We run the technology workshop at a secondary school, and each year about 30 pupils build a small wheeled robot to take home. It runs across the classroom floor, bumps into a wall, backs away until it bumps into something behind, and sets off forwards again. On top it wears a papier-mache animal shell that they paint. This year's animal is a frog, with big eyes, lips and a tongue sticking out. I need you to design it. The money comes out of the class budget, so it has to be cheap.

No programming, please. A 13-year-old should be able to follow with a finger why it turns round. I'd also like it not to run up and down the same line for ever. With fresh cells it should do between 0.15 and 0.3 m/s. It runs on 6 V from cells sold in any shop, rated 3 W in normal running, and one set should last five hours of running. The shell has to come off without tools to change them. The off switch must be within reach while the robot stands on the floor.

Each one has to fit a locker pigeonhole 300 mm deep, 220 wide and 200 high, and weigh under 700 g with cells. It only runs indoors on dry, flat floors, but pupils aren't gentle: a 10 cm drop on to its wheels shouldn't finish it. If it gets stuck under a cupboard, nothing may overheat. Motors do burn out, so a new one should go in with a screwdriver, without rebuilding the gears.

## Design

## What the floor and the pupils ask

I size for the full 700 g, or 6.9 N. Four cases matter:

- **Running into a wall.** At 0.26 m/s the robot carries 0.5 × 0.7 × 0.26² = 0.024 J. Stopped over 8 mm, that is 3 N. With 4.1 N of stalled drive it makes 7 N, so the bumper is sized for 10 N.
- **Striking with one end of the bumper**, which twists it.
- **A 10 cm drop.** I estimate 80 N on one wheel, still to be tested.
- **Being stuck**, with the motor stalled.

## One motor, and a castor meant to spoil the line

| Choice | Taken | Set aside, and why |
|---|---|---|
| Drive | one motor on a through axle | two motors can steer, but need something to command the steering |
| Logic | two relays and two switches | a microcontroller hides the cause in a program |
| Third support | swivelling twin-wheel castor | a skid has nothing to swing, so the robot retraces its line |

The castor trails by 16 mm. At each reversal it swings round and pushes the tail sideways, though perhaps too weakly (see the check). The bought castor is 61 mm high, and that sets the underside of the deck.

The cells sit behind the axle. I estimate the centre of mass 26 mm behind it, so the nose stays up without a fourth support. The castor pivot is 77 mm behind the axle. The castor carries 26/93 = 28% of the weight going forwards and 26/61 = 43% backing.

## A bumper that remembers

Two separate sprung bars would each give only a brief contact. Instead, both bars sit on one stem that slides 18 mm through the body and stays where it was pushed. Pupils can see the direction from which bar stands out.

The stem's two side hollows work a roller switch each. A switch changes over about halfway and leaves at least 8 mm for stopping. The front bar's switch pulls in the reversing relay and a holding relay; the rear bar's switch drops both. The hold keeps both relays in until the rear bar is struck, so they don't chatter around one point.

A strike at the bar's end acts 62 mm off centre. With guides 166 mm apart, each takes 62/166 = 0.37 of the force. At a friction of 0.4 they resist with 0.30 of it, so the stem slides. One 16 mm guide would resist with 3.1 times the force and jam.

The tongue reaches 11 mm past the front bar when that bar is out, so it must give way first. It is 2 mm foam with 47 mm free. At 3 MPa it buckles at 2.05π² × 3 × 12 / 47² = 0.33 N.

## Gears between a 55 mm tyre and the floor

| | Needed | Available |
|---|---|---|
| Wheel speed | 52 to 104 rpm | 6,000/83.2 = 72 rpm |
| Wheel torque to push the slider | 1.5 N × 27.5 mm = 0.041 N m | 0.114 N m stalled |

The stages are 48/10, 48/12 and 52/12 at module 0.5. Two equal stages on 12-tooth pinions would need a 109-tooth output wheel about 55 mm across, which touches the floor. With three stages the lowest wheel clears it by 9.7 mm.

The axle is 6 mm steel. The tyre's middle is 70.5 mm outside the bush, so 80 N gives 80 × 70.5 / 21.2 = 266 MPa, against a yield of about 400. A 4 mm axle would see about 900 MPa.

The motor's 10-tooth pinion is topped to 6.1 mm and passes a 6.2 mm hole in the frame. Motor and pinion therefore slide out together once two M2 screws and a strap are off. A thermal cut-out is glued on the motor's upper flat, and a notch in the frame lets it out too.

Open gears under the deck would pick up dust, and could nip a finger that feels for the switch, or catch hair. A printed box therefore hangs round them from the drive's two right-hand screws, and the frame's wall closes its inner side. It goes up past the axle by an 8 mm slot, too narrow for a fingertip. It costs floor clearance: 7 mm is left of the 9.7.

## A frog that lifts off

The shell is one scored card net of 17 facets, closed by twelve glue tabs. Building up on a balloon would give every pupil a different rim, and this rim has to fit the deck. Strips of paper are pasted wet over the card in layers, pinched into wrinkles and painted. Felt of the same thickness would save about 20 g, but the brief wants real papier-mache.

Four bevelled cleats centre the skirt with 1 mm of play, and hook-and-loop pads hold it. Notches in the deck sit below the shell's side arches, so fingers get under the rim and peel it off.

## Thirty sets a year

No piece justifies a mould at this volume.

| Pieces | Material | Process and what it asks |
|---|---|---|
| Deck | 4 mm plywood | routed; drilled corner reliefs so square blocks seat |
| Stem, bars, guides, caps, cleats, ledges | pine | sawn from strip, stem and bars then routed; blocks, cleats and ledges share one section |
| Stop pins | beech | sawn from rod |
| Shell core, eyelids | card, 1 and 3 mm | cut flat; core scored and folded |
| Skin | paper, 0.8 mm | pasted wet over the core in layers, painted |
| Eyes, lips | PLA | printed with support; undersides follow the shell |
| Gear cover | PLA | printed upright, with support under its two ears |
| Tongue | foam, 2 mm | cut |
| Gearbox frame | aluminium 5052-H32, 2 mm | cut, folded, then the cut-out's notch filed, as it lies near the bend, and shaft holes reamed through both walls |
| Motor strap | acetal | cut from sheet |
| Pinions | brass C360 | turned, hobbed |
| Gear wheels | acetal | turned, hobbed |
| Axle, idler pins | steel 11SMnPb30 | turned |
| Relay board | FR4 | etched, soldered |

Bought: motor, thermal cut-out, toy wheels, castor, bushes, collars, clips, switches, cell holder, four AA cells, plugs, pads, pillars and screws. The board's relays and fuses are bought too, but aren't drawn.

## Wires that can't be swapped

The plugs have two, three and four poles, so each fits only its own socket. The motor's leads rise through a 10 mm hole that also passes their plug. No wire goes to the shell or crosses a moving joint. The main switch is in the positive lead, under the deck's front right edge.

## Building and mending

1. Glue the blocks, cleats and switch pins to the deck, and snap in the main switch.
2. Lay in the slider and screw down the caps. Swing each limit switch against the stem and clamp it.
3. Fit the pillars, castor and finished drive, and slide the gear cover up round the gears. The drive's four screws go up through the deck into the pillars that carry the board, and two of them hold the cover.
4. Fit holder, board, plugs and cells, then press on the shell.

In the drive, the idler clips go on after the axle, because the outer one reaches over the output gear's teeth. The 15 mm pillars hold the board and holder 1 mm above the sliding stop pins.

## Check against the brief

| Target | Verdict |
|---|---|
| 300 × 220 × 200 mm | met: 261 long at worst (rear bar out, with the tongue), 192 wide, 169 high |
| Under 700 g | met on estimate: 535 to 605 g with the paper skin, gear cover and cut-out; to be weighed |
| 0.15 to 0.3 m/s, fresh cells | not shown: 0.21 at rated load and 0.26 unloaded at 6 V, but 0.28 at a fresh 6.4 V, on a motor speed that is assumed and must be measured |
| 6 V, 3 W running | met: 0.21 A × 6 V = 1.3 W; a stall can reach 3.6 W until the fuse trips |
| Five hours | to be tested: 1.5 Ah / 0.21 A = 7 h |
| Turns round at walls | to be tested, see below |
| Doesn't retrace its line | doubtful: at a friction of 0.5 the castor turns the robot with at most 5.2 × 26 × 0.5 = 68 N mm, and the tyres, both fixed to one axle, resist with 0.57 × 5.2 × 0.5 × 85 = 126. One hub must run free, and the grip be worked out again; then to be tested |
| A 13-year-old can follow why it turns | to be tested with pupils; the board partly covers the switches |
| No program; shell off without tools; switch in reach | met: two relays decide, the shell peels off by hand at its arches, and the switch lies 5 mm inside the deck's edge, its rim 59 mm up |
| 10 cm drop | to be tested; the axle bends at about 120 N on a wheel, and the gearbox frame's ears may yield sooner, so their bending must be worked out first |
| Safe when stuck | to be tested: the fuse may not trip, so a cut-out on the motor opens at 60 °C, see below |
| Motor change | met with a driver under 55 mm long, as the wheel stands in line with the two screws; the spare needs its pinion, leads, cut-out and plug fitted first |
| Cheap | not costed; I need the class budget, and prices for 30 sets |

Weak spots that stay open:

- **Grip when backing.** The tyres carry 57% of 5.2 N, which at a friction of 0.5 pushes 1.5 N. The slider may need 0.5 to 1.5 N. A strike at the bar's end leaves only 0.70 × 1.5 = 1 N for it. Momentum helps, but the guides must be eased until the slider needs less than that.
- **Narrow obstacles.** The bars are 124 mm wide on a 192 mm robot, so a chair leg near a corner isn't sensed. The bars must grow wider, or you must tell me that this will do.
- **Stall on tired cells.** At 4.4 V the motor draws 4.4/16 = 0.28 A. Its fuse holds 0.17 A and is sure to trip only at 0.34 A, so the motor may sit at 0.28² × 10 = 0.8 W. At 5.4 V it's worse: just under 0.34 A gives 0.34² × 10 = 1.2 W. The thermal cut-out on the motor's can therefore opens at 60 °C, and closes again as it cools. At an assumed 20 K/W from winding to can, the winding then stands at 60 + 1.2 × 20 = 84 °C, against 105 for the plainest enamel. A test must confirm this, and that the cut-out stays shut in normal running.
- **The bars' glued laps.** 10 N at a bar's end twists a 10 mm square of glue at about 3 MPa. Pine can fail in rolling shear at less, so the bar's notch must lose its 0.1 mm of play and share the twist.
- **Gaps in the gear cover.** The axle's slot and the 7 mm under the deck keep fingers out, but fine dust and loose hair can still find a way in. Both gaps need a felt seal, which isn't in the model yet.

design.py (build123d, millimetres) builds the pieces and their assembly, and ends with product, the parts list, where each made piece names the folder of its shop programs. Its other words: bodies: what moves as one, the first standing still; joins: how the copies of a body hold; joints: a tree, each at 0 in the pose drawn; stops: copies that meet at the end of a range; couples: gears, screws, belts and cables; followers: pushed along until they touch; rolls: how it runs on the floor; cables: drawn only; order: each copy with the way it comes from, and how far; show: about six seconds of the product at work; along: threaded on before the wire is fixed; yearly: how many are made in a year; spec: the ratings, loads, sizes and flows of such a product; drives: what moves each axis. Part 1 of 2:

FILE: design.py
"""Cucabot frog: a bump-and-reverse floor robot under a papier-mache shell."""
import functools
import math
import random

from build123d import *


UP = (Align.CENTER, Align.CENTER, Align.MIN)
DOWN = (Align.CENTER, Align.CENTER, Align.MAX)
SIDES = (1, -1)  # left, right
PAIRS = [(a, b) for a in SIDES for b in SIDES]

# Deck
DECK_L, DECK_W, DECK_T = 192, 192, 4
DECK_CORNER = 54
DECK_UNDER = 61
DECK_TOP = DECK_UNDER + DECK_T
NOTCH_L, NOTCH_DEPTH, NOTCH_R = 62, 36, 2  # round inside corners
M2_HOLE, M3_HOLE = 2.2, 3.2
LEAD_HOLE, LEAD_AT = 10, (60, 26)  # the motor's leads rise here, and their plug passes
POCKET_DEPTH, POCKET_PLAY, RELIEF_D, RELIEF_IN = 1.5, 0.2, 2, 0.4  # pockets locate the guide blocks and the cleats

# Shell: the sizes run between the centres of its rounded edges
ROOF_L, ROOF_W = 80, 74
SLOPE_RUN, SLOPE_RISE = 50.5, 47
SKIRT_H = 37
FOLD_R, CARD_T, PAPER_T = 3, 1, 0.8
FOLD_RELIEF = 3
TAB_W, TAB_END, TAB_TAPER, TAB_GLUE = 9, 5, 8, 0.1  # a glue tab closes each seam from inside
CORE_OUT = FOLD_R + CARD_T
SKIN_OUT = CORE_OUT + PAPER_T
ROOF_H = SKIRT_H + SLOPE_RISE
ARCH_FOOT, ARCH_TOP, ARCH_H, ARCH_R = 60, 38, 17, 9
STEM_GAP_W, STEM_GAP_H = 14, 12
WRINKLE_SEED, WRINKLE_GAP, WRINKLE_ROOT = 5, 3, 0.1
WRINKLES = {  # kind of facet: mm2 a wrinkle, lean from level, its scatter, shortest, longest, width, height
    "roof": (170, 70, 25, 10, 24, 2.8, 0.45),
    "slope": (70, 128, 22, 9, 24, 2.8, 0.5),
    "gusset": (110, 125, 25, 9, 22, 2.8, 0.45),
    "corner": (170, 92, 8, 10, 26, 2.6, 0.4),
    "skirt": (260, 165, 25, 8, 18, 2.4, 0.28),
}
PUCKERS, PUCKER_FROM, PUCKER_STEP, PUCKER_L = 7, -100, 14, 9  # the paper is gathered round the foot of each eye

# Face
EYE_X, EYE_Y, EYE_Z = -38, 42, 82  # middle of the eye's back
EYE_R, EYE_L, EYE_FULL, EYE_WALL = 21, 30, 2.3, 1.3
EYE_CREASES, EYE_LEAN = 14, 27  # the line between its two feet falls outward by this angle
FACE_CARD_T = 3
LIP_R, LIP_CORNER_R, LIP_PROUD = 4, 6, 2.5
MOUTH_CORNER = (46, 74)  # y, z
UPPER_LIP = [(37, 74.5), (26, 70), (13, 66.5), (0, 65.5)]
LOWER_LIP = [(46, 66), (38, 58), (22, 47.5), (0, 43.5)]
TONGUE_W, TONGUE_L = 18, 55
TONGUE_SEAT, TONGUE_WALL = 8, 1.5  # the socket that holds its root
TONGUE_T = 2
TONGUE_Z, TONGUE_RISE = 53.5, 4  # where it leaves the slope, and its angle above level

# Bumper: both bars ride on one stem and stay where they were pushed
STRIP = 10
BAR_L, STEM_L = 124, 232
TRAVEL = 18
LAP_PLAY = 0.1  # each bar is halved over the stem's end
DOWEL_D, DOWEL_L, DOWEL_DEEP, DOWEL_PLAY = 5, 11, 7, 0.1  # stop pins
BLOCK_L, BLOCK_W, BLOCK_H = 16, 15, 12  # guide blocks, cleats and ledges are sawn from one strip
GUIDE_X = 83
GUIDE_H = BLOCK_H - POCKET_DEPTH  # height and width of the stem's channel
GUIDE_Y = (GUIDE_H + BLOCK_W) / 2
CAP_T = 4
WOOD_SCREW_D, WOOD_SCREW_L, WOOD_PILOT, WOOD_CLEAR = 2.5, 12, 1.5, 3
STOP_X = GUIDE_X - BLOCK_L / 2 - TRAVEL / 2 - (DOWEL_D - DOWEL_PLAY) / 2
CAM_L, CAM_DEPTH, CAM_RAMP = 18, 2.5, 25  # a hollow in each side of the stem frees a limit switch's roller
CAM_RUN = 6.5

# Cleats centre the shell, and its ledges lie on them with hook-and-loop pads between
CLEAT_ALONG, CLEAT_BEVEL, SHELL_PLAY = 20, 15, 1
PAD_L, PAD_W, PAD_T, PAD_IN = 14, 9, 1.5, 10
CLEAT_IN = SHELL_PLAY + BLOCK_L / 2 - POCKET_DEPTH * math.tan(math.radians(CLEAT_BEVEL))
LEDGE_Z = BLOCK_H - POCKET_DEPTH + 2 * PAD_T

# Wheels
TYRE_D, TYRE_W, TREAD_DEPTH, TREAD_BLOCKS, TREAD_SHARE = 55, 20, 1, 32, 0.65
HUB_D, HUB_W, HUB_FLANGE, HUB_BARREL, HUB_BOSS = 29, 18, 1.5, 21, 8
HUB_SLOTS, HUB_SLOT_R, HUB_SLOT_W, HUB_SLOT_ARC = 8, 11.7, 1.1, 19
HUB_BORE, HUB_BORE_DEPTH = 3.95, 15
TYRE_RIBS, TYRE_RIB_R = (18.5, 20.3), 0.5  # rings on the side wall
TYRE_TIGHT = 0.1  # on the hub's barrel
AXLE_X, AXLE_Z = 23, TYRE_D / 2
TRACK = 170

# Gearbox: one motor turns the through axle by three greased stages, 83 to 1
MODULE, SHIFT, BACKLASH, PRESSURE_ANGLE = 0.5, 0.3, 0.05, 20
MOTOR_TEETH, PINION_TEETH, WHEEL_TEETH, OUTPUT_TEETH = 10, 12, 48, 52
STAGES = [(OUTPUT_TEETH, PINION_TEETH, 200), (WHEEL_TEETH, PINION_TEETH, 83), (WHEEL_TEETH, MOTOR_TEETH, 25)]  # from the axle to the motor: wheel, pinion, way to the pinion
GEAR_FACE, GEAR_BOSS_L, GEAR_BOSS_WALL, GEAR_TIGHT = 3, 1, 1.5, 0.05
PINION_FACE, PINION_HUB_D, PINION_HUB_L, PINION_BORE = 5.5, 5, 4.3, 3.05
MOTOR_PINION_L, MOTOR_PINION_BORE = 5, 2  # reamed, and pressed on the motor's knurl
MOTOR_PINION_D = 6.1  # topped, so that it passes the frame's hole on its motor
GEAR_STEP, FLOAT = 5, 0.2  # from one plane of gears to the next; end float
LEAD_IN = 0.3
FRAME_T, FRAME_BEND_R = 2, 2
FRAME_L, FRAME_W, FRAME_H, FRAME_CORNER = 38, 27, 44, 3
FRAME_OUT, FRAME_IN = FRAME_W / 2, FRAME_W / 2 - FRAME_T
EAR_L, EAR_PITCH, EAR_Y = 9, 51, 10
WINDOW_PLAY = 0.3

# Gear cover: a box round the gears, open at the top, that hangs from the two right-hand drive screws
COVER_T, COVER_Z, COVER_OUT = 1.5, 7, 34  # wall, height above the floor, outer face from the centre line
COVER_GAP, COVER_LAP, COVER_SLOT = 5, 0.8, 8  # lowered walls, so that a spanner reaches the switch nut; lap on the frame's wall; slot for the axle
COVER_L, COVER_IN = EAR_PITCH + EAR_L, FRAME_OUT + 0.3
COVER_W, COVER_H = COVER_OUT - COVER_IN, DECK_UNDER - FRAME_T - COVER_Z
AXLE_D, AXLE_END_D, AXLE_END_L = 6, 4, 14.5  # plain from hub to hub, and turned down inside them
AXLE_L = TRACK - HUB_W + 2 * AXLE_END_L
BUSH_D, BUSH_L, BUSH_FLANGE_D, BUSH_FLANGE_T, BUSH_LEAD = 8, 4, 12, 1, 0.5  # flanged plain bush 6 x 8 x 4; pressed in, its bore is E10 on the h9 bar
COLLAR_D, COLLAR_L, COLLAR_BORE, SET_SCREW_D, SET_SCREW_L = 12, 8, 6.02, 4, 4  # DIN 705 A6
PIN_BODY_D, PIN_D, PIN_TIGHT, PIN_END = 4, 3, 0.03, 1.3  # an idler pin is pressed into both walls: its knurled body into the right one, its tail into the left
PIN_STEPS = (1, 1 + GEAR_STEP)  # where each pin's journal begins, outside the right wall
PIN_GROOVE_D, PIN_GROOVE_W, PIN_CLIP_D, PIN_CLIP_T = 2.3, 0.65, 6, 0.6  # DIN 6799
JOURNAL_L = PINION_HUB_L + PINION_FACE + 2 * FLOAT + PIN_GROOVE_W + PIN_END

# Motor: 130 can, in the slow winding, with a knurled shaft; a strap holds it between the frame's walls
MOTOR_D, MOTOR_FLATS, MOTOR_L, MOTOR_CAP, MOTOR_TAG_L, MOTOR_TAG_X = 20.1, 15.1, 25, 5, 3, 6.6
MOTOR_BOSS_D, MOTOR_BOSS_L, MOTOR_BOSS_HOLE = 6.1, 1.6, 6.2
MOTOR_SHAFT_D, MOTOR_SHAFT_L = 2, 9
MOTOR_KNURL_D, MOTOR_KNURL_L = 2.03, 6.7
STRAP_L, STRAP_W, STRAP_T, STRAP_PITCH, STRAP_NOTCH = 34, 11, 2, 27, 3
CUTOUT_L, CUTOUT_W, CUTOUT_T, CUTOUT_IN, CUTOUT_PLAY = 20, 7.5, 3.5, 1, 0.5  # thermal cut-out on the can's upper flat, so far behind its front
MOTOR_FREE_RPM, MOTOR_RPM, MOTOR_STALL, MOTOR_OHMS = 7500, 6000, 0.003, 10  # assumed
SUPPLY_OHMS, GEAR_EFFICIENCY = 6, 0.73  # its own fuse, the cells and the main fuse

# Twin-wheel furniture castor
CASTOR_X, CASTOR_HEADING = -54, 70
CASTOR_D, CASTOR_W, CASTOR_WHEEL_W, CASTOR_TRAIL = 50, 40, 13, 16
CASTOR_HOOD_R, CASTOR_HOOD_FROM, CASTOR_HOOD_TO = 27.5, -10, 212
CASTOR_PLATE, CASTOR_PLATE_T, CASTOR_HOLES, CASTOR_RACE_D, CASTOR_RACE_H = 38, 2, 28, 20, 3
CASTOR_PIN_D, CASTOR_PIN_L, CASTOR_AXLE_D = 6, 25, 5
CASTOR_DROP = DECK_UNDER - CASTOR_D / 2

# Limit switches: V3 microswitch with a 25 mm roller lever
SWITCH_L, SWITCH_H, SWITCH_T = 27.8, 15.9, 10.3
SWITCH_HOLE, SWITCH_HOLES_X, SWITCH_HOLES_Y = 3.1, 22.2, 10.3
SWITCH_HX, SWITCH_HY = -11.5, 8.2  # the lever's hinge
SWITCH_REACH, SWITCH_RISE, SWITCH_ROLLER, SWITCH_LIFT = 25, 3.6, 4.8, 6.89  # the roller along and above the lever, its diameter, the lever's slope at rest
PLUNGER_X, PLUNGER_TOP = 6.3, 10.75
TAG_W, TAG_T, TAG_L, TAG_EYE, TAG_COM, TAG_NC, TAG_NO = 4.8, 0.5, 8, 3, -9, 4.5, -1.5  # the common tag under the body, the others at its end
LEVER_PRESS, LEVER_RANGE = 5.4, 6.8  # it switches at 3.7 degrees; the stem's side play adds or takes 0.6
PRESSED = math.radians(SWITCH_LIFT - LEVER_PRESS)
ROLLER_X = SWITCH_HX + SWITCH_REACH * math.cos(PRESSED) - SWITCH_RISE * math.sin(PRESSED)
SWITCH_Y = STRIP / 2 + SWITCH_ROLLER / 2 + SWITCH_HY + SWITCH_REACH * math.sin(PRESSED) + SWITCH_RISE * math.cos(PRESSED)
SWITCH_PIN_D, SWITCH_PIN_L, SWITCH_PIN_HOLE = 3, 14, 3.05
SWITCH_SET, SWITCH_SLOT = 1.2, 3.4  # each swings on its pin by so much either way, and is clamped by a screw beside the board

# Main switch: rocker 21 x 15 under the deck's edge, where a finger reaches it on the floor
ROCKER_L = 21  # rim length, in front of the panel
ROCKER_W = 15  # rim width
ROCKER_RIM = 2  # rim thickness
ROCKER_CUT_L = 19.2  # cut-out length
ROCKER_CUT_W = 13  # cut-out width
ROCKER_PANEL_MIN = 0.8  # thinnest panel
ROCKER_PANEL_MAX = 2.5  # thickest panel
ROCKER_DEPTH = 12.5  # body depth behind the panel's front, without the tabs
ROCKER_TILT = 10  # tilt of the rocker to either side
ROCKER_TAB_W = 4.8  # width of the push-on tabs
ROCKER_TAB_L = 7.5  # length of the tabs
ROCKER_TABS = [[0, 0], [7, 0]]  # tabs' places, x and y
ROCKER_X, ROCKER_Y, ROCKER_TURN = 67, -53, 45
ROCKER_HOLE_L, ROCKER_PANEL = ROCKER_CUT_L + 0.2, 2
ROCKER_RECESS_L, ROCKER_RECESS_W = 25, 18

# Cells, holder and board ride on standoffs above the stem
STANDOFF_L, STANDOFF_AF = 15, 5.5
SHELF_Z = DECK_TOP + STANDOFF_L
CELL_D, CELL_L, CELL_PITCH = 14.3, 50.3, 15  # AA
HOLDER_X, HOLDER_W, HOLDER_L, HOLDER_H, HOLDER_FLOOR, HOLDER_WALL = -39, 62, 58, 16, 2, 1
HOLDER_HOLES_X, HOLDER_HOLES_Y, HOLDER_TAG_L = 2 * CELL_PITCH, 46, 3  # the screws lie between the cells, clear of the springs
CRADLE_Y, CRADLE_D, CRADLE_H = 17, 14.8, 12.5
CELL_Z = HOLDER_FLOOR + CELL_D / 2
CELL_PLUS = HOLDER_L / 2 - HOLDER_WALL - 1.2
CELLS = [((k - 1.5) * CELL_PITCH, -1 if k % 2 else 1) for k in range(4)]  # place across the holder, way of the plus end
BOARD_L, BOARD_W, BOARD_T, BOARD_R = 59, 42, 1.6, 3
SOCKET_PITCH, SOCKET_HOLE, SOCKET_END, SOCKET_W, SOCKET_H, SOCKET_OFF = 2.5, 1, 2.45, 5.75, 7, -0.5  # JST XH
SOCKET_WALL, SOCKET_FLOOR, KEYWAY_W, KEY_W = 0.7, 2, 1.5, 1.3
PLUG_TOP, PLUG_TIGHT = 9.8, 0.04
SOCKETS = {"supply": (-24.5, 0, 90), "bars": (2, -16, 0), "motor": (24.5, 0, 90)}
POLES = {"supply": 3, "bars": 4, "motor": 2}  # no two alike, so each plug fits its own socket only; the supply's middle pole is empty
WIRE_D, WIRE_BEND = 1.3, 4.5

# Screws by thread: pan head diameter and height. The M2 screws, the set screws and all nuts take threadlocker
PAN_HEAD = {2: (4, 1.6), 3: (5.6, 2.4)}
NUT_AF, NUT_H, BOLT_HEAD_H = 5.5, 2.4, 2  # M3
HOLDER_SCREW_L, CASTOR_BOLT_L = 8, 10
WASHER_D, WASHER_T = 7, 0.5


def polar(radius, degrees):
    return radius * math.cos(math.radians(degrees)), radius * math.sin(math.radians(degrees))


def gear_train():
    """x and z of axle, second cluster, first cluster and motor."""
    spots = [(AXLE_X, AXLE_Z)]
    for wheel, pinion, angle in STAGES:
        dx, dz = polar(MODULE * (wheel + pinion) / 2, angle)
        spots.append((spots[-1][0] + dx, spots[-1][1] + dz))
    return spots


AXLE_AT, SECOND_AT, FIRST_AT, MOTOR_AT = gear_train()
EAR_HOLES = [(AXLE_X + a * EAR_PITCH / 2, b * EAR_Y) for a, b in PAIRS]
HOLDER_HOLES = [(HOLDER_X + a * HOLDER_HOLES_X / 2, b * HOLDER_HOLES_Y / 2) for a, b in PAIRS]
CASTOR_BOLTS = [(CASTOR_X + a * CASTOR_HOLES / 2, b * CASTOR_HOLES / 2) for a, b in PAIRS]
SWITCH_PINS = [(AXLE_X + side * SWITCH_HOLES_X / 2, side * (SWITCH_Y - SWITCH_HOLES_Y / 2)) for side in SIDES]
SWITCH_BOLTS = [(AXLE_X - side * SWITCH_HOLES_X / 2, side * (SWITCH_Y + SWITCH_HOLES_Y / 2)) for side in SIDES]
SLOT_TURN = math.degrees(math.atan2(SWITCH_HOLES_X, SWITCH_HOLES_Y))  # square to the line from pin to screw
CAM_OFF = ROLLER_X - TRAVEL / 2 + CAM_RUN + CAM_L / 2  # from the axle line to the middle of each hollow, at half stroke
GUIDES = [(a * GUIDE_X, b * GUIDE_Y) for a, b in PAIRS]
ROCKER_PLACE = Location((ROCKER_X, ROCKER_Y), ROCKER_TURN)
POCKET_L, POCKET_W = BLOCK_L + POCKET_PLAY, BLOCK_W + POCKET_PLAY


# ---------------------------------------------------------------- deck and bumper

def deck_outline():
    with BuildSketch() as outline:
        Rectangle(DECK_L, DECK_W)
        chamfer(outline.vertices(), DECK_CORNER)
        with GridLocations(0, DECK_W, 1, 2):
            RectangleRounded(NOTCH_L, 2 * NOTCH_DEPTH, NOTCH_R, mode=Mode.SUBTRACT)
    return outline.sketch


def corner_reliefs(length, width):
    """Drilled in the corners of a routed rectangle, so that a square piece goes in."""
    return [(a * (length / 2 - RELIEF_IN), b * (width / 2 - RELIEF_IN)) for a, b in PAIRS]


def pocket_places():
    cleats = [corner_place(a, b, CLEAT_IN, -DECK_TOP) for a, b in PAIRS]
    return [Location(spot) for spot in GUIDES] + cleats


def make_deck():
    with BuildPart() as deck:
        extrude(deck_outline(), DECK_T)
        with BuildSketch():  # fixing holes
            with Locations(*EAR_HOLES, *HOLDER_HOLES, *CASTOR_BOLTS):
                Circle(M3_HOLE / 2)
            with Locations(*SWITCH_PINS):
                Circle(SWITCH_PIN_HOLE / 2)
            with Locations(*SWITCH_BOLTS):
                SlotCenterToCenter(2 * SWITCH_SET, SWITCH_SLOT, rotation=SLOT_TURN)
            with Locations(LEAD_AT):
                Circle(LEAD_HOLE / 2)
            with Locations(ROCKER_PLACE):
                Rectangle(ROCKER_HOLE_L, ROCKER_CUT_W)
                with Locations(*corner_reliefs(ROCKER_HOLE_L, ROCKER_CUT_W)):
                    Circle(RELIEF_D / 2)
        extrude(amount=DECK_T, mode=Mode.SUBTRACT)
        with BuildSketch(Plane.XY.offset(ROCKER_PANEL)):  # thinned for the main switch's snaps
            with Locations(ROCKER_PLACE):
                RectangleRounded(ROCKER_RECESS_L, ROCKER_RECESS_W, NOTCH_R)
        extrude(amount=DECK_T, mode=Mode.SUBTRACT)
        with BuildSketch(Plane.XY.offset(DECK_T)):  # pockets
            with Locations(*pocket_places()):
                Rectangle(POCKET_L, POCKET_W)
                with Locations(*corner_reliefs(POCKET_L, POCKET_W)):
                    Circle(RELIEF_D / 2)
        extrude(amount=-POCKET_DEPTH, mode=Mode.SUBTRACT)
    return deck.part


def make_bar():
    with BuildPart() as bar:
        Box(STRIP, BAR_L, STRIP)
        Box(STRIP, STRIP + LAP_PLAY, STRIP, align=DOWN, mode=Mode.SUBTRACT)  # halved from below
    return bar.part


def cam_corners(side):
    """The hollow in the stem's left or right side, from the end that presses the roller."""
    ramp = CAM_DEPTH / math.tan(math.radians(CAM_RAMP))
    corners = [(-CAM_L / 2, 0), (ramp - CAM_L / 2, CAM_DEPTH), (CAM_L / 2 - ramp, CAM_DEPTH), (CAM_L / 2, 0)]
    return [(AXLE_X - side * (CAM_OFF + along), side * (STRIP / 2 - deep)) for along, deep in corners]


def make_stem():
    with BuildPart() as stem:
        Box(STEM_L, STRIP, STRIP)
        with GridLocations(STEM_L - STRIP, 0, 2, 1):  # halved for the bars
            Box(STRIP, STRIP, STRIP, align=UP, mode=Mode.SUBTRACT)
        with BuildSketch():  # cams of the limit switches
            for side in SIDES:
                Polygon(*cam_corners(side), align=None)
        extrude(amount=STRIP, both=True, mode=Mode.SUBTRACT)
        with BuildSketch(Plane.XY.offset(STRIP / 2)):  # for the stop pins
            with GridLocations(2 * STOP_X, 0, 2, 1):
                Circle(DOWEL_D / 2)
        extrude(amount=-DOWEL_DEEP, mode=Mode.SUBTRACT)
    return stem.part


def make_dowel():
    with BuildPart() as dowel:
        Cylinder((DOWEL_D - DOWEL_PLAY) / 2, DOWEL_L, align=UP)
    return dowel.part


def make_guide_block():
    with BuildPart() as block:
        Box(BLOCK_L, BLOCK_W, BLOCK_H, align=UP)
        Cylinder(WOOD_PILOT / 2, BLOCK_H, align=UP, mode=Mode.SUBTRACT)
    return block.part


def make_guide_cap():
    with BuildPart() as cap:
        Box(BLOCK_L, 2 * GUIDE_Y + BLOCK_W, CAP_T, align=UP)
        with Locations(*[(0, side * GUIDE_Y, CAP_T) for side in SIDES]):
            CounterSinkHole(WOOD_CLEAR / 2, WOOD_SCREW_D, counter_sink_angle=90)
    return cap.part


def make_cleat():
    """Its bevelled end leads the skirt down on to the deck."""
    with BuildPart() as cleat:
        with BuildSketch(Plane.XZ):
            Trapezoid(BLOCK_L, BLOCK_H, 90, 90 - CLEAT_BEVEL, align=(Align.CENTER, Align.MIN))
        extrude(amount=BLOCK_W / 2, both=True)
    return cleat.part


def make_ledge():
    """Glued inside the skirt, on a scored outline."""
    with BuildPart() as ledge:
        Box(BLOCK_W, BLOCK_L, BLOCK_H, align=UP)
    return ledge.part


def make_pad():
    with BuildPart() as pad:
        Box(PAD_W, PAD_L, PAD_T, align=UP)
    return pad.part


# ---------------------------------------------------------------- shell and face

def shell_facets():
    """The corners of the shell's 17 facets, by kind and by the way they face in x and y."""
    x, y = ROOF_L / 2, ROOF_W / 2
    out_x, out_y = x + SLOPE_RUN, y + SLOPE_RUN
    facets = {("roof", 0, 0): [(x, y, ROOF_H), (-x, y, ROOF_H), (-x, -y, ROOF_H), (x, -y, ROOF_H)]}
    for s in SIDES:
        facets["slope", s, 0] = [(s * x, y, ROOF_H), (s * x, -y, ROOF_H), (s * out_x, -y, SKIRT_H), (s * out_x, y, SKIRT_H)]
        facets["slope", 0, s] = [(x, s * y, ROOF_H), (-x, s * y, ROOF_H), (-x, s * out_y, SKIRT_H), (x, s * out_y, SKIRT_H)]
    for a, b in PAIRS:
        facets["gusset", a, b] = [(a * x, b * y, ROOF_H), (a * out_x, b * y, SKIRT_H), (a * x, b * out_y, SKIRT_H)]
    for (kind, a, b), corners in list(facets.items())[1:]:
        p, q = corners[-2:]
        facets["skirt" if kind == "slope" else "corner", a, b] = [p, q, (*q[:2], 0), (*p[:2], 0)]
    return {name: [Vector(c) for c in corners] for name, corners in facets.items()}


FACETS = shell_facets()
WAYS = [(1, 0), (-1, 0), (0, 1), (0, -1)]
CREASES = [  # the facet that stays and the one that is folded from it
    *[(("corner", *way), ("gusset", *way)) for way in PAIRS],
    *[(("skirt", 0, b), ("corner", a, b)) for a, b in PAIRS],
    *[(("slope", *way), ("skirt", *way)) for way in WAYS],
    *[(("roof", 0, 0), ("slope", *way)) for way in WAYS],
]
SEAMS = [  # the facet that has the glue tab and the one that lies over it
    *[(("slope", a, 0), ("gusset", a, b)) for a, b in PAIRS],
    *[(("slope", 0, b), ("gusset", a, b)) for a, b in PAIRS],
    *[(("skirt", a, 0), ("corner", a, b)) for a, b in PAIRS],
]


def facet_plane(name):
    """A facet's plane, looking outward, with x level."""
    corners = FACETS[name]
    middle = sum(corners, Vector()) / len(corners)
    normal = (corners[1] - corners[0]).cross(corners[2] - corners[0]).normalized()
    normal *= math.copysign(1, normal.dot(middle))
    return Plane(middle, x_dir=(1, 0, 0) if name[0] == "roof" else Vector(0, 0, 1).cross(normal), z_dir=normal)


def facet_outline(name, corners):
    """Corners in a facet's own plane, counter-clockwise."""
    corners = [facet_plane(name).to_local_coords(c) for c in corners]
    return sorted(((c.X, c.Y) for c in corners), key=lambda c: math.atan2(c[1], c[0]))


def crease_line(parent, child, short=FOLD_RELIEF):
    """Ends of a crease, short of the corner reliefs, and the angle that it folds through."""
    start, end = [c for c in FACETS[parent] if c in FACETS[child]]
    first, second = facet_plane(parent).z_dir, facet_plane(child).z_dir
    if (end - start).dot(first.cross(second)) < 0:
        start, end = end, start
    relief = (end - start).normalized() * short
    return start + relief, end - relief, first.get_angle(second)


def tab_setback(parent, child):
    """A tab is folded so far inside its facet's edge that it lies under the neighbour."""
    start, end, angle = crease_line(parent, child)
    return facet_plane(parent).z_dir.cross(end - start).normalized() * (CARD_T + TAB_GLUE) / math.sin(math.radians(angle))


def tab_line(parent, child):
    start, end, angle = crease_line(parent, child, TAB_END)
    return start + tab_setback(parent, child), end + tab_setback(parent, child), angle


def tab_corners(start, end, normal):
    """A glue tab from that root, in the plane with that normal."""
    way = (end - start).normalized()
    out = way.cross(normal) * TAB_W
    return [start, start + out + way * TAB_TAPER, end + out - way * TAB_TAPER, end]


def card_corners(name):
    """A facet of the card, cut back where it has tabs."""
    return [sum((tab_setback(name, child) for parent, child in SEAMS if parent == name and c in FACETS[child]), c) for c in FACETS[name]]


def corner_place(a, b, inward, up):
    """Inside a corner of the skirt, so far from the card and above the deck, with x pointing at the card."""
    plane = facet_plane(("corner", a, b))
    spot = plane.origin + plane.z_dir * (FOLD_R - inward) + Vector(-a, b).normalized() * CLEAT_ALONG
    return Plane((spot.X, spot.Y, DECK_TOP + up), x_dir=plane.z_dir, z_dir=(0, 0, 1)).location


@functools.cache
def shell_form(grown):
    """The solid shell, grown by so much from the centres of its edges; it runs on below the rim."""
    diagonal = (ROOF_L + ROOF_W) / 2 / math.sqrt(2), SLOPE_RUN / math.sqrt(2)
    with BuildPart() as form:
        Box(2 * DECK_L, 2 * DECK_L, 4 * ROOF_H)
        for turn, top, run in ((0, ROOF_L / 2, SLOPE_RUN), (90, ROOF_W / 2, SLOPE_RUN), (45, *diagonal), (135, *diagonal)):
            with BuildSketch(Plane.XZ.rotated((0, 0, turn))):
                half = [(top + run, -STRIP), (top + run, SKIRT_H), (top, ROOF_H)]
                Polygon(*half, *[(-u, v) for u, v in reversed(half)], align=None)
            extrude(amount=DECK_L, both=True, mode=Mode.INTERSECT)
        offset(amount=grown, kind=Kind.ARC)
    return form.part


def shell_openings(smaller=0):
    """The side arches and the gaps for the stem, as solids to cut with."""
    lean = (ARCH_FOOT - ARCH_TOP) / 2 / ARCH_H
    with BuildPart() as openings:
        with BuildSketch(Plane.XZ) as arch:
            Polygon((ARCH_FOOT / 2 + lean * STRIP, -STRIP), (ARCH_TOP / 2, ARCH_H), (-ARCH_TOP / 2, ARCH_H), (-ARCH_FOOT / 2 - lean * STRIP, -STRIP), align=None)
            fillet(arch.vertices().group_by(Axis.Y)[-1], ARCH_R)
            if smaller:
                offset(amount=-smaller)
        extrude(amount=DECK_W / 2 + STRIP, both=True)
        Box(DECK_L + 2 * STRIP, STEM_GAP_W - 2 * smaller, 2 * (STEM_GAP_H - smaller))
    return openings.part


def make_shell_core():
    """One net of card, scored, folded and glued on its twelve tabs."""
    with BuildPart() as core:
        for name in FACETS:
            with BuildSketch(facet_plane(name).offset(FOLD_R)):
                Polygon(*facet_outline(name, card_corners(name)), align=None)
            extrude(amount=CARD_T)
        for parent, child in CREASES + SEAMS:
            start, end, angle = tab_line(parent, child) if (parent, child) in SEAMS else crease_line(parent, child)
            outward = facet_plane(parent).z_dir
            with BuildSketch(Plane(start + outward * FOLD_R, x_dir=outward, z_dir=outward.cross(end - start))):
                Rectangle(CARD_T, (end - start).length, align=Align.MIN)
            revolve(axis=Axis(start, end - start), revolution_arc=angle)
        for parent, child in SEAMS:
            start, end, _ = tab_line(parent, child)
            under = facet_plane(child).offset(FOLD_R - CARD_T - TAB_GLUE)
            with BuildSketch(under):
                Polygon(*[tuple(under.to_local_coords(c))[:2] for c in tab_corners(start, end, under.z_dir)], align=None)
            extrude(amount=CARD_T)
        add(shell_openings(), mode=Mode.SUBTRACT)
    return core.part


def on_face(y, z, proud=0):
    """The point of the frog's face at y and z, so far off the skin."""
    spots = []
    for name in (("slope", 1, 0), ("gusset", 1, 1), ("gusset", 1, -1)):
        plane = facet_plane(name).offset(SKIN_OUT + proud)
        spots.append(Vector((plane.origin - Vector(0, y, z)).dot(plane.z_dir) / plane.z_dir.X, y, z))
    return min(spots, key=lambda spot: spot.X)


MOUTH = facet_plane(("slope", 1, 0)).offset(SKIN_OUT).location
TONGUE = Pos(on_face(0, TONGUE_Z)) * Rot(0, -TONGUE_RISE, 0) * Pos(TONGUE_WALL, 0, 0)


def is_bare(spot):
    """True where the skin lies flat: under the eyes and the mouth, and round the openings."""
    y = abs(spot.Y)
    under_eye = EYE_X - FACE_CARD_T - 3 < spot.X and math.hypot(max(spot.X - EYE_X, 0) * EYE_R / EYE_L, y - EYE_Y, spot.Z - EYE_Z) < EYE_R + 4
    lip = [MOUTH_CORNER, *LOWER_LIP, *UPPER_LIP]
    under_mouth = spot.X > ROOF_L / 2 and (y < ROOF_W / 2 or any((Vector(spot.X, y, spot.Z) - on_face(*p)).length < 2 * LIP_CORNER_R for p in lip)) and spot.Z > SKIRT_H
    at_arch = spot.Z < ARCH_H + 2 and abs(spot.X) < ARCH_FOOT / 2 + 2
    at_stem = spot.Z < STEM_GAP_H + 2 and y < STEM_GAP_W / 2 + 2
    return under_eye or under_mouth or at_arch or at_stem


def wrinkle(spine, normals, width, height):
    """A crease of paper along a line of points: sharp on top, dying away at both ends."""
    sections = []
    for k, (spot, normal) in enumerate(zip(spine, normals)):
        size = 0.12 if k in (0, len(spine) - 1) else 1
        across = (spine[-1] - spine[0]).cross(normal).normalized() * width * size / 2
        root = spot - normal * WRINKLE_ROOT
        sections.append(Wire.make_polygon([root - across, root + across, root + normal * (height + WRINKLE_ROOT) * size]))
    return Solid.make_loft(sections, ruled=True)


def puckers(name):
    """Lines that fan out over a side slope from the foot of its eye."""
    if name[:2] != ("slope", 0):
        return []
    plane, lines = facet_plane(name).offset(SKIN_OUT), []
    middle = plane.to_local_coords(Vector(EYE_X, name[2] * EYE_Y, EYE_Z))
    for k in range(1, PUCKERS):
        angle = PUCKER_FROM + k * PUCKER_STEP
        x, y = polar(1, angle)
        foot = Vector(middle.X - name[2] * x * (EYE_L + 2), middle.Y + y * (EYE_R + 2))
        along, down = polar(PUCKER_L / 4, angle / 2 - 30)
        lines.append([foot + Vector(-name[2] * along, down) * step for step in range(5)])
    return lines


def along_line(spine):
    return [(spot.X, spot.Y) for p, q in zip(spine, spine[1:]) for spot in (p, (2 * p + q) / 3, (p + 2 * q) / 3, q)]


@functools.cache
def wrinkle_lines():
    """Where the pasted paper has crinkled: facet, line and size of each wrinkle."""
    chance, lines = random.Random(WRINKLE_SEED), []
    for name in FACETS:
        share, lean, scatter, shortest, longest, width, height = WRINKLES[name[0]]
        plane, outline = facet_plane(name).offset(SKIN_OUT), facet_outline(name, FACETS[name])
        corners = [Vector(c) for c in outline]
        rim = [(p, (q - p).normalized()) for p, q in zip(corners, corners[1:] + corners[:1])]
        area = sum(p.cross(q).Z for p, q in zip(corners, corners[1:] + corners[:1])) / 2
        taken, wanted = [spot for spine in puckers(name) for spot in along_line(spine)], len(lines) + round(area / share)
        lines += [(name, spine, width, height) for spine in puckers(name)]
        for _ in range(round(area / 5)):
            heading, step = chance.gauss(lean, scatter), chance.uniform(shortest, longest) / 4
            middle = Vector([chance.uniform(min(along), max(along)) for along in zip(*outline)])
            spine = [middle - Vector(polar(2 * step, heading))]
            for _ in range(4):
                spine.append(spine[-1] + Vector(polar(step, heading + chance.uniform(-1, 1) * min(scatter, 20))))
            if len(lines) == wanted or any(way.cross(spot - p).Z < width * 0.6 for p, way in rim for spot in spine):
                continue
            fine = along_line(spine)
            if all(math.dist(a, b) > WRINKLE_GAP for a in fine for b in taken) and not any(is_bare(plane.from_local_coords(spot)) for spot in spine):
                taken += fine
                lines.append((name, spine, width, height * chance.uniform(0.8, 1)))
    return lines


def skin_wrinkles(grown):
    planes = {name: facet_plane(name).offset(grown) for name in FACETS}
    return [wrinkle([planes[name].from_local_coords(spot) for spot in spine], [planes[name].z_dir] * len(spine), width, height) for name, spine, width, height in wrinkle_lines()]


def make_skin():
    with BuildPart() as skin:
        add(shell_form(SKIN_OUT))
        add(shell_form(CORE_OUT), mode=Mode.SUBTRACT)
        split(bisect_by=Plane.XY, keep=Keep.TOP)
        add(shell_openings(), mode=Mode.SUBTRACT)
        add(skin_wrinkles(SKIN_OUT))
    return skin.part


def eye_place(side, lean=EYE_LEAN):
    """The middle of an eye's back: z looks forward, y up and outward."""
    return Plane.YZ.shift_origin((0, side * EYE_Y, EYE_Z)).offset(EYE_X).location * Rot(0, 0, -side * lean)


def eye_curve(share, wall=0):
    """Radius and height on the eye's dome, from 0 at its back to 1 at its tip."""
    out, along = (abs(v) ** (2 / EYE_FULL) for v in polar(1, 90 * share))
    return (EYE_R - wall) * out, (EYE_L - wall) * along


def eye_creases():
    chance, creases = random.Random(WRINKLE_SEED), []
    for k in range(EYE_CREASES):
        turn, first = 15 + k * 165 / EYE_CREASES, chance.uniform(0.06, 0.25)
        spine, normals = [], []
        for step in range(5):
            out, along = eye_curve(first + 0.07 * step)
            x, y = polar(out, turn - 3 * step + chance.uniform(-1.5, 1.5))
            spine.append(Vector(x, y, along))
            normals.append(Vector(x / EYE_R**2, y / EYE_R**2, along / EYE_L**2).normalized())
        creases.append(wrinkle([p - n * 2 * WRINKLE_ROOT for p, n in zip(spine, normals)], normals, 2.8, 0.65))
    return creases


@functools.cache
def make_left_eye():
    with BuildPart() as eye:
        for wall, mode in ((0, Mode.ADD), (EYE_WALL, Mode.SUBTRACT)):
            with BuildSketch(Plane.XZ):
                with BuildLine():
                    Spline([eye_curve(share, wall) for share in (0, 0.2, 0.4, 0.6, 0.8)] + [(0, EYE_L - wall)], tangents=((0, 1), (-1, 0)))
                    Polyline((0, EYE_L - wall), (0, 0), eye_curve(0, wall))
                make_face()
            revolve(axis=Axis.Z, mode=mode)
        add(eye_creases())
        add(eye_place(1).inverse() * shell_form(SKIN_OUT), mode=Mode.SUBTRACT)
    return eye.part


def make_right_eye():
    with BuildPart() as eye:
        add(mirror(make_left_eye(), Plane.YZ, mode=Mode.PRIVATE))
    return eye.part


def eyelid_outline():
    with BuildSketch() as outline:
        Circle(EYE_R + 0.5)
        with BuildSketch(mode=Mode.PRIVATE) as roof:  # the shell's section, which it stands on
            Polygon((0, ROOF_H), (0, SKIRT_H), (ROOF_W / 2 + SLOPE_RUN, SKIRT_H), (ROOF_W / 2, ROOF_H), align=None)
            offset(amount=SKIN_OUT)
        with Locations((-EYE_Y, -EYE_Z)):
            add(roof.sketch, mode=Mode.SUBTRACT)
    return outline.sketch


def make_eyelid():
    """The green card that closes the back of an eye."""
    with BuildPart() as lid:
        extrude(eyelid_outline(), FACE_CARD_T / 2, both=True)
    return lid.part


def make_lips():
    with BuildPart() as lips:
        with Locations(*[on_face(side * MOUTH_CORNER[0], MOUTH_CORNER[1], LIP_PROUD - 1) for side in SIDES]):
            Sphere(LIP_CORNER_R, rotation=(0, 40, 0))
        for line, root, radius in ((UPPER_LIP, (-1, 0.5), LIP_R - 0.3), (LOWER_LIP, (0, -1.5), LIP_R)):
            half = [(MOUTH_CORNER[0] + root[0], MOUTH_CORNER[1] + root[1]), *line]
            with BuildLine() as path:
                Spline([on_face(y, z, LIP_PROUD) for y, z in half + [(-y, z) for y, z in reversed(half[:-1])]])
            with BuildSketch(Plane(path.line @ 0, z_dir=path.line % 0)):
                Circle(radius)
            sweep(path=path.line)
        with BuildSketch(Plane.XZ):  # the tongue's socket, behind the lower lip
            top = TONGUE_T + TONGUE_WALL
            socket = [(TONGUE * Pos(along, 0, up)).position for along, up in ((-TONGUE_SEAT, top), (TONGUE_SEAT - top, top), (TONGUE_SEAT, 0))]
            socket += [on_face(*LOWER_LIP[-1], proud) for proud in (LIP_PROUD, -LIP_R)]
            Polygon(*[(spot.X, spot.Z) for spot in reversed(socket)], align=None)
        extrude(amount=TONGUE_W / 2 + TONGUE_WALL, both=True)
        with Locations(TONGUE):
            Box(2 * TONGUE_SEAT, TONGUE_W, TONGUE_T, align=(Align.MIN, Align.CENTER, Align.MIN), mode=Mode.SUBTRACT)
        add(shell_form(SKIN_OUT), mode=Mode.SUBTRACT)
    with BuildPart() as laid_flat:  # z = 0 is the front slope
        add(MOUTH.inverse() * lips.part)
    return laid_flat.part


def tongue_outline():
    with BuildSketch() as outline:
        Rectangle(TONGUE_L - TONGUE_W / 2, TONGUE_W, align=(Align.MIN, Align.CENTER))
        with Locations((TONGUE_L - TONGUE_W / 2, 0)):
            Circle(TONGUE_W / 2)
    return outline.sketch


def make_tongue():
    """A flat strip, glued into its socket in the mouth. It stands out past the front bar, and folds at a wall under 0.4 N, so that the bar strikes."""
    with BuildPart() as tongue:
        extrude(tongue_outline(), TONGUE_T)
    return tongue.part


# ---------------------------------------------------------------- gearbox

def tip_diameter(teeth, shift):
    return MODULE * (teeth + 2 + 2 * shift)


@functools.cache
def gear_outline(teeth, shift):
    """Involute teeth, the first on +x."""
    pressure = math.radians(PRESSURE_ANGLE)
    tip, base = tip_diameter(teeth, shift) / 2, MODULE * teeth / 2 * math.cos(pressure)
    root = tip - 2.25 * MODULE

    def half_tooth(radius):
        angle = math.acos(min(base / radius, 1))
        at_pitch = (math.pi / 2 + 2 * shift * math.tan(pressure) - BACKLASH / MODULE) / teeth
        return math.degrees(at_pitch + math.tan(pressure) - pressure - math.tan(angle) + angle)

    radii = (root, (root + tip) / 2, tip)
    edges = []
    for k in range(teeth):
        middle, pitch = k * 360 / teeth, 360 / teeth
        rising, falling = ([Vector(polar(r, middle + way * half_tooth(r))) for r in radii] for way in (-1, 1))
        gap = [falling[0], Vector(polar(root, middle + pitch / 2)), Vector(polar(root, middle + pitch - half_tooth(root)))]
        edges += [Edge.make_three_point_arc(*arc) for arc in (rising, (rising[2], Vector(polar(tip, middle)), falling[2]), falling[::-1], gap)]
    return Face(Wire(edges))


def bore_through(diameter, length):
    """Cuts a bore up from z = 0, with a lead-in at its top."""
    Cylinder(diameter / 2, length, align=UP, mode=Mode.SUBTRACT)
    with Locations((0, 0, length)):
        Cone(diameter / 2, diameter / 2 + LEAD_IN, LEAD_IN, align=DOWN, mode=Mode.SUBTRACT)


def gear_wheel(teeth, seat):
    """Pressed on a knurl of that diameter, boss first."""
    with BuildPart() as wheel:
        extrude(gear_outline(teeth, -SHIFT), GEAR_FACE)
        Cylinder(seat / 2 + GEAR_BOSS_WALL, GEAR_FACE + GEAR_BOSS_L, align=UP)
        bore_through(seat - GEAR_TIGHT, GEAR_FACE + GEAR_BOSS_L)
    return wheel.part


def make_cluster_wheel():
    return gear_wheel(WHEEL_TEETH, PINION_HUB_D)


def make_output_gear():
    return gear_wheel(OUTPUT_TEETH, AXLE_D)


def make_cluster_pinion():
    with BuildPart() as pinion:
        Cylinder(PINION_HUB_D / 2, PINION_FACE + PINION_HUB_L, align=UP)
        chamfer(pinion.edges().sort_by(Axis.Z)[-1], LEAD_IN)
        extrude(gear_outline(PINION_TEETH, SHIFT), PINION_FACE)
        bore_through(PINION_BORE, PINION_FACE + PINION_HUB_L)
    return pinion.part


def make_motor_pinion():
    with BuildPart() as pinion:
        extrude(gear_outline(MOTOR_TEETH, SHIFT), MOTOR_PINION_L)
        Cylinder(MOTOR_PINION_D / 2, MOTOR_PINION_L, align=UP, mode=Mode.INTERSECT)
        bore_through(MOTOR_PINION_BORE, MOTOR_PINION_L)
    return pinion.part


def stepped_shaft(diameter, length, first, last):
    """Bright rod with each end (diameter, length) turned down and chamfered."""
    with BuildPart() as shaft:
        with Locations((0, 0, first[1])):
            Cylinder(diameter / 2, length - first[1] - last[1], align=UP)
        chamfer(shaft.edges().filter_by(GeomType.CIRCLE), LEAD_IN / 2)
        Cylinder(first[0] / 2, first[1], align=UP)
        with Locations((0, 0, length)):
            Cylinder(last[0] / 2, last[1], align=DOWN)
        rims = shaft.edges().filter_by(GeomType.CIRCLE).sort_by(Axis.Z)
        chamfer([rims[0], rims[-1]], LEAD_IN)
    return shaft.part


def make_axle():
    """Knurled under the output gear and the hubs, which stop on its shoulders; collars locate it, so it has no groove."""
    return stepped_shaft(AXLE_D, AXLE_L, (AXLE_END_D, AXLE_END_L), (AXLE_END_D, AXLE_END_L))


def pin_length(step):
    return FRAME_W + step + JOURNAL_L


def idler_pin(step):
    length = pin_length(step)
    body = stepped_shaft(PIN_BODY_D, length, (PIN_D + PIN_TIGHT, FRAME_T), (PIN_D, JOURNAL_L))
    with BuildPart() as pin:
        add(body)
        with BuildSketch(Plane.XY.offset(length - PIN_END)):
            Circle(PIN_D)
            Circle(PIN_GROOVE_D / 2, mode=Mode.SUBTRACT)
        extrude(amount=-PIN_GROOVE_W, mode=Mode.SUBTRACT)
    return pin.part


def make_idler_pin():
    return idler_pin(PIN_STEPS[0])


def make_long_idler_pin():
    return idler_pin(PIN_STEPS[1])


def make_pin_clip():
    """An E-clip, open toward +x."""
    with BuildPart() as clip:
        Cylinder(PIN_CLIP_D / 2, PIN_CLIP_T, align=UP)
        Cylinder(PIN_GROOVE_D / 2, PIN_CLIP_T, align=UP, mode=Mode.SUBTRACT)
        Box(PIN_CLIP_D, 0.85 * PIN_GROOVE_D, PIN_CLIP_T, align=(Align.MIN, Align.CENTER, Align.MIN), mode=Mode.SUBTRACT)
    return clip.part


def make_axle_bush():
    with BuildPart() as bush:
        with Locations((0, 0, BUSH_FLANGE_T)):
            Cylinder(BUSH_D / 2, BUSH_L, align=DOWN)
        chamfer(bush.edges().filter_by(GeomType.CIRCLE).sort_by(Axis.Z)[0], BUSH_LEAD, BUSH_LEAD * math.tan(math.radians(30)), reference=bush.faces().filter_by(GeomType.CYLINDER)[0])
        Cylinder(BUSH_FLANGE_D / 2, BUSH_FLANGE_T, align=UP)
        Cylinder(AXLE_D / 2, 2 * BUSH_L, mode=Mode.SUBTRACT)
        mouth, rim = bush.edges().filter_by(GeomType.CIRCLE).group_by(Axis.Z)[-1].sort_by(SortBy.RADIUS)
        chamfer(mouth, LEAD_IN)
        fillet(rim, 0.2)
    return bush.part


def make_axle_collar():
    with BuildPart() as collar:
        Cylinder(COLLAR_D / 2, COLLAR_L)
        Cylinder(COLLAR_BORE / 2, COLLAR_L, mode=Mode.SUBTRACT)
        chamfer(collar.edges().filter_by(GeomType.CIRCLE), LEAD_IN)
        with BuildSketch(Plane.YZ):
            Circle(SET_SCREW_D / 2)
        extrude(amount=COLLAR_D, mode=Mode.SUBTRACT)
    return collar.part


def in_frame(spot):
    """x and z of a shaft, from the middle of the frame's top."""
    return spot[0] - AXLE_X, spot[1] - DECK_UNDER


def motor_section(larger=0):
    with BuildSketch() as section:
        Circle((MOTOR_D + larger) / 2)
        Rectangle(2 * MOTOR_D, MOTOR_FLATS + larger, mode=Mode.INTERSECT)
    return section.sketch


def frame_top():
    """The flat of the frame's top, with a cross ear and two holes at each end."""
    with BuildSketch() as top:
        Rectangle(EAR_PITCH, FRAME_W - 2 * (FRAME_BEND_R + FRAME_T))
        with GridLocations(EAR_PITCH, 0, 2, 1):
            RectangleRounded(EAR_L, 2 * EAR_Y + EAR_L, FRAME_CORNER)
        with GridLocations(EAR_PITCH, 2 * EAR_Y, 2, 2):
            Circle(M3_HOLE / 2, mode=Mode.SUBTRACT)
    return top.sketch


def make_gearbox_frame():
    """A U of sheet aluminium: motor and pinion slide in through the left wall and centre in the right one, which carries the gears outside."""
    window, top = motor_section(WINDOW_PLAY), frame_top()
    with BuildPart() as frame:
        with BuildSketch(Plane.YZ):
            RectangleRounded(FRAME_W, 2 * FRAME_H, FRAME_BEND_R + FRAME_T, align=(Align.CENTER, Align.MAX))
            with Locations((0, -FRAME_T)):
                RectangleRounded(FRAME_W - 2 * FRAME_T, 2 * FRAME_H, FRAME_BEND_R, align=(Align.CENTER, Align.MAX), mode=Mode.SUBTRACT)
        extrude(amount=FRAME_L / 2, both=True)
        split(bisect_by=Plane.XY.offset(-FRAME_H), keep=Keep.TOP)
        fillet(frame.edges().filter_by(Axis.Y).group_by(Axis.Z)[0], FRAME_CORNER)
        extrude(top, -FRAME_T)
        with BuildSketch(Plane.XZ):  # through both walls in line
            with Locations(in_frame(AXLE_AT)):
                Circle(BUSH_D / 2)
            with Locations(in_frame(FIRST_AT), in_frame(SECOND_AT)):
                Circle(PIN_D / 2)
        extrude(amount=FRAME_W, both=True, mode=Mode.SUBTRACT)
        with BuildSketch(Plane.XZ):  # left wall
            with Locations(in_frame(MOTOR_AT)):
                add(window)
                with Locations((0, MOTOR_FLATS / 2)):  # notch for the thermal cut-out
                    Rectangle(CUTOUT_W + 2 * CUTOUT_PLAY, 2 * (CUTOUT_T + CUTOUT_PLAY))
                with GridLocations(STRAP_PITCH, 0, 2, 1):
                    Circle(1)  # M2
        extrude(amount=-FRAME_W, mode=Mode.SUBTRACT)
        with BuildSketch(Plane.XZ):  # right wall
            with Locations(in_frame(MOTOR_AT)):
                Circle(MOTOR_BOSS_HOLE / 2)
            with Locations(in_frame(FIRST_AT), in_frame(SECOND_AT)):
                Circle(PIN_BODY_D / 2)
        extrude(amount=FRAME_W, mode=Mode.SUBTRACT)
    return frame.part


def make_gear_cover():
    """It goes up past the axle, and the frame's right wall closes its inner side."""
    inward = (Align.CENTER, Align.MAX, Align.MIN)
    with BuildPart() as cover:
        with Locations((0, -COVER_IN, COVER_Z - DECK_UNDER)):
            Box(COVER_L, COVER_W, COVER_H, align=inward)
        with Locations((0, -COVER_IN - COVER_T, COVER_Z - DECK_UNDER + COVER_T)):  # room for the gears
            Box(COVER_L - 2 * COVER_T, COVER_W - 2 * COVER_T, COVER_H, align=inward, mode=Mode.SUBTRACT)
        with Locations((0, -COVER_IN - COVER_T, -FRAME_T)):  # three walls end lower
            Box(2 * COVER_L, COVER_W, COVER_GAP, align=(Align.CENTER, Align.MAX, Align.MAX), mode=Mode.SUBTRACT)
        with Locations((0, -COVER_IN, COVER_LAP - FRAME_H)):  # open where the frame's wall stands
            Box(FRAME_L - 2 * COVER_LAP, 3 * COVER_T, COVER_H, align=UP, mode=Mode.SUBTRACT)
        with Locations((0, -COVER_OUT, AXLE_Z - COVER_SLOT / 2 - DECK_UNDER)):  # slot for the axle
            Box(COVER_SLOT, 3 * COVER_T, COVER_H, align=UP, mode=Mode.SUBTRACT)
        with Locations(*[(side * EAR_PITCH / 2, -COVER_IN - COVER_T, -FRAME_T) for side in SIDES]):  # ears under the frame's ears
            Box(EAR_L, COVER_IN + COVER_T - EAR_Y + EAR_L / 2, COVER_T, align=(Align.CENTER, Align.MIN, Align.MAX))
        with Locations(*[(side * EAR_PITCH / 2, -EAR_Y, -FRAME_T) for side in SIDES]):
            Cylinder(M3_HOLE / 2, COVER_T, align=DOWN, mode=Mode.SUBTRACT)
    return cover.part


def strap_outline():
    with BuildSketch() as outline:
        RectangleRounded(STRAP_L, STRAP_W, 2)
        Circle(MOTOR_BOSS_HOLE / 2, mode=Mode.SUBTRACT)
        with GridLocations(STRAP_PITCH, 0, 2, 1):
            Circle(M2_HOLE / 2, mode=Mode.SUBTRACT)
        with Locations(*[(side * MOTOR_TAG_X, STRAP_W / 2) for side in SIDES]):  # open at the top, as the cut-out's leads pass above
            SlotCenterToCenter(STRAP_W + 1, STRAP_NOTCH, rotation=90, mode=Mode.SUBTRACT)
    return outline.sketch


def make_motor_strap():
    """Centres the motor's rear boss and keeps the motor in; its notches let it come off past the soldered leads."""
    with BuildPart() as strap:
        extrude(strap_outline(), STRAP_T)
    return strap.part


def make_motor():
    can, cap = motor_section(), motor_section(-1)
    with BuildPart() as motor:
        extrude(can, MOTOR_CAP - MOTOR_L)
        fillet(motor.faces().sort_by(Axis.Z)[-1].edges(), 0.9)
        extrude(cap, -MOTOR_L)
        with Locations((0, 0, MOTOR_BOSS_L)):  # both bearing bosses
            Cylinder(MOTOR_BOSS_D / 2, MOTOR_L + 2 * MOTOR_BOSS_L, align=DOWN)
            Cylinder(MOTOR_SHAFT_D / 2 + 0.02, MOTOR_L + 2 * MOTOR_BOSS_L, align=DOWN, mode=Mode.SUBTRACT)
        with Locations(*[(side * MOTOR_TAG_X, 0, -MOTOR_L) for side in SIDES]):
            Box(0.4, 2, MOTOR_TAG_L, align=DOWN)
    return motor.part


def make_thermal_cutout():
    """Glued on the motor, with both its leads at the rear end."""
    with BuildPart() as cutout:
        with Locations((0, MOTOR_FLATS / 2, -CUTOUT_IN)):
            Box(CUTOUT_W, CUTOUT_T, CUTOUT_L, align=(Align.CENTER, Align.MIN, Align.MAX))
    return cutout.part


def make_motor_shaft():
    with BuildPart() as shaft:
        with Locations((0, 0, MOTOR_SHAFT_L)):
            Cylinder(MOTOR_SHAFT_D / 2, MOTOR_SHAFT_L + MOTOR_L + MOTOR_BOSS_L, align=DOWN)
            Cylinder(MOTOR_KNURL_D / 2, MOTOR_KNURL_L, align=DOWN)  # a straight knurl, drawn plain at its crests
        chamfer(shaft.edges().sort_by(Axis.Z)[-1], 0.2)
    return shaft.part

# ---------------------------------------------------------------- wheels and castor

def make_tyre():
    """Toy tyre: four staggered rows of blocks, the outer ones running down the shoulders."""
    crown, wall, seat = TYRE_D / 2, TYRE_W / 2, HUB_W / 2 - HUB_FLANGE
    floor, bead, bore = crown - TREAD_DEPTH, HUB_D / 2 + 0.2, (HUB_BARREL - TYRE_TIGHT) / 2
    middle_block = [(floor - 1, 0.4), (crown, 0.4), (crown, 3.6), (floor - 1, 3.6)]
    shoulder_block = [(floor - 1.5, 4.4), (crown, 4.4), (crown - 0.6, 7), (crown - 2.2, 9), (crown - 5.5, wall + 0.2), (crown - 6.5, wall - 1.5)]
    blocks = []
    for outline, staggered in ((middle_block, -1), (shoulder_block, 1)):
        for side in SIDES:
            with BuildPart() as block:
                with BuildSketch(Plane.XZ):
                    Polygon(*[(r, side * z) for r, z in outline][::side], align=None)
                revolve(axis=Axis.Z, revolution_arc=TREAD_SHARE * 360 / TREAD_BLOCKS)
            blocks += [Rot(0, 0, (k + (side == staggered) / 2 + 0.1) * 360 / TREAD_BLOCKS) * block.part for k in range(TREAD_BLOCKS)]
    with BuildPart() as tyre:
        with BuildSketch(Plane.XZ):
            with BuildLine():
                Polyline((bead, seat + 1), (bead, seat), (bore, seat), (bore, 0), (floor, 0), (floor, 5), (floor - 1.5, 7.8), (floor - 4.8, wall - 0.3))
                ThreePointArc((floor - 4.8, wall - 0.3), (bead + 4, wall), (bead, seat + 1))
            make_face()
            with Locations(*[(r, wall - TYRE_RIB_R / 2) for r in TYRE_RIBS]):
                Circle(TYRE_RIB_R)
            with Locations((crown - 9, 0)):  # hollow
                Circle(6, mode=Mode.SUBTRACT)
            mirror(about=Plane.XZ)
        revolve(axis=Axis.Z)
        add(blocks)
    return tyre.part


def make_hub():
    with BuildPart() as hub:
        Cylinder(HUB_D / 2, HUB_W)
        fillet(hub.edges().sort_by(Axis.Z)[-1], 0.8)
        Cylinder(HUB_D / 2, HUB_W - 2 * HUB_FLANGE, mode=Mode.SUBTRACT)
        Cylinder(HUB_BARREL / 2, HUB_W)
        with BuildSketch(Plane.XY.offset(-HUB_W / 2)):  # cored from behind
            Circle(HUB_BARREL / 2 - HUB_FLANGE)
            Circle(HUB_BOSS / 2, mode=Mode.SUBTRACT)
        extrude(amount=HUB_W - HUB_FLANGE, mode=Mode.SUBTRACT)
        with Locations((0, 0, -HUB_W / 2)):
            Cylinder(HUB_BORE / 2, HUB_BORE_DEPTH, align=UP, mode=Mode.SUBTRACT)
            Cone(HUB_BORE / 2 + LEAD_IN, HUB_BORE / 2, LEAD_IN, align=UP, mode=Mode.SUBTRACT)
        with BuildSketch(Plane.XY.offset(HUB_W / 2)):
            for k in range(HUB_SLOTS):
                with BuildLine(mode=Mode.PRIVATE):
                    arc = CenterArc((0, 0), HUB_SLOT_R, k * 360 / HUB_SLOTS - HUB_SLOT_ARC / 2, HUB_SLOT_ARC)
                SlotArc(arc, HUB_SLOT_W)
        extrude(amount=-HUB_FLANGE, mode=Mode.SUBTRACT)
    return hub.part


def make_castor_plate():
    with BuildPart() as plate:
        with BuildSketch():
            RectangleRounded(CASTOR_PLATE, CASTOR_PLATE, 4)
            with GridLocations(CASTOR_HOLES, CASTOR_HOLES, 2, 2):
                Circle(M3_HOLE / 2, mode=Mode.SUBTRACT)
        extrude(amount=-CASTOR_PLATE_T)
        Cylinder(CASTOR_RACE_D / 2, CASTOR_PLATE_T + CASTOR_RACE_H, align=DOWN)
        Cylinder(CASTOR_PIN_D / 2, CASTOR_PIN_L, align=DOWN)
    return plate.part


def make_castor_hood():
    gap = CASTOR_W - 2 * CASTOR_WHEEL_W
    with BuildPart() as hood:
        with BuildSketch(Plane.XZ):
            with Locations((CASTOR_TRAIL, -CASTOR_DROP)):
                Circle(CASTOR_HOOD_R)
                Polygon(polar(CASTOR_HOOD_R, CASTOR_HOOD_TO), polar(2 * CASTOR_D, CASTOR_HOOD_TO), polar(2 * CASTOR_D, 270), polar(2 * CASTOR_D, CASTOR_HOOD_FROM), polar(CASTOR_HOOD_R, CASTOR_HOOD_FROM), align=None, mode=Mode.SUBTRACT)
        extrude(amount=CASTOR_W / 2 - 1, both=True)
        with Locations((0, 0, -CASTOR_PLATE_T - CASTOR_RACE_H - 0.1)):  # the boss that turns on the pin
            Cylinder(gap / 2 - 0.5, CASTOR_PIN_L, align=DOWN)
        with Locations(Location((CASTOR_TRAIL, 0, -CASTOR_DROP), (90, 0, 0))):
            Cylinder(CASTOR_D * 0.4, gap)
            with Locations(*[(0, 0, side * (CASTOR_W + gap) / 4) for side in SIDES]):  # room for the wheels
                Cylinder(CASTOR_D / 2 + 1, CASTOR_WHEEL_W, mode=Mode.SUBTRACT)
            Cylinder(CASTOR_AXLE_D / 2, CASTOR_W - 6)
        Cylinder(CASTOR_PIN_D / 2 + 0.1, CASTOR_PIN_L + 0.2, align=DOWN, mode=Mode.SUBTRACT)
    return hood.part


def make_castor_wheel():
    width = CASTOR_WHEEL_W - FLOAT
    with BuildPart() as wheel:
        Cylinder(CASTOR_D / 2, width, align=DOWN)
        fillet(wheel.edges().filter_by(GeomType.CIRCLE), 2)
        with BuildSketch(Plane.XY.offset(-width)):  # cored from the inner side
            Circle(CASTOR_D / 2 - 3)
            Circle(CASTOR_AXLE_D, mode=Mode.SUBTRACT)
        extrude(amount=width - 2.5, mode=Mode.SUBTRACT)
        with Locations((0, 0, -2.8)):
            Cylinder(CASTOR_AXLE_D / 2 + 0.1, width, align=DOWN, mode=Mode.SUBTRACT)
    return wheel.part
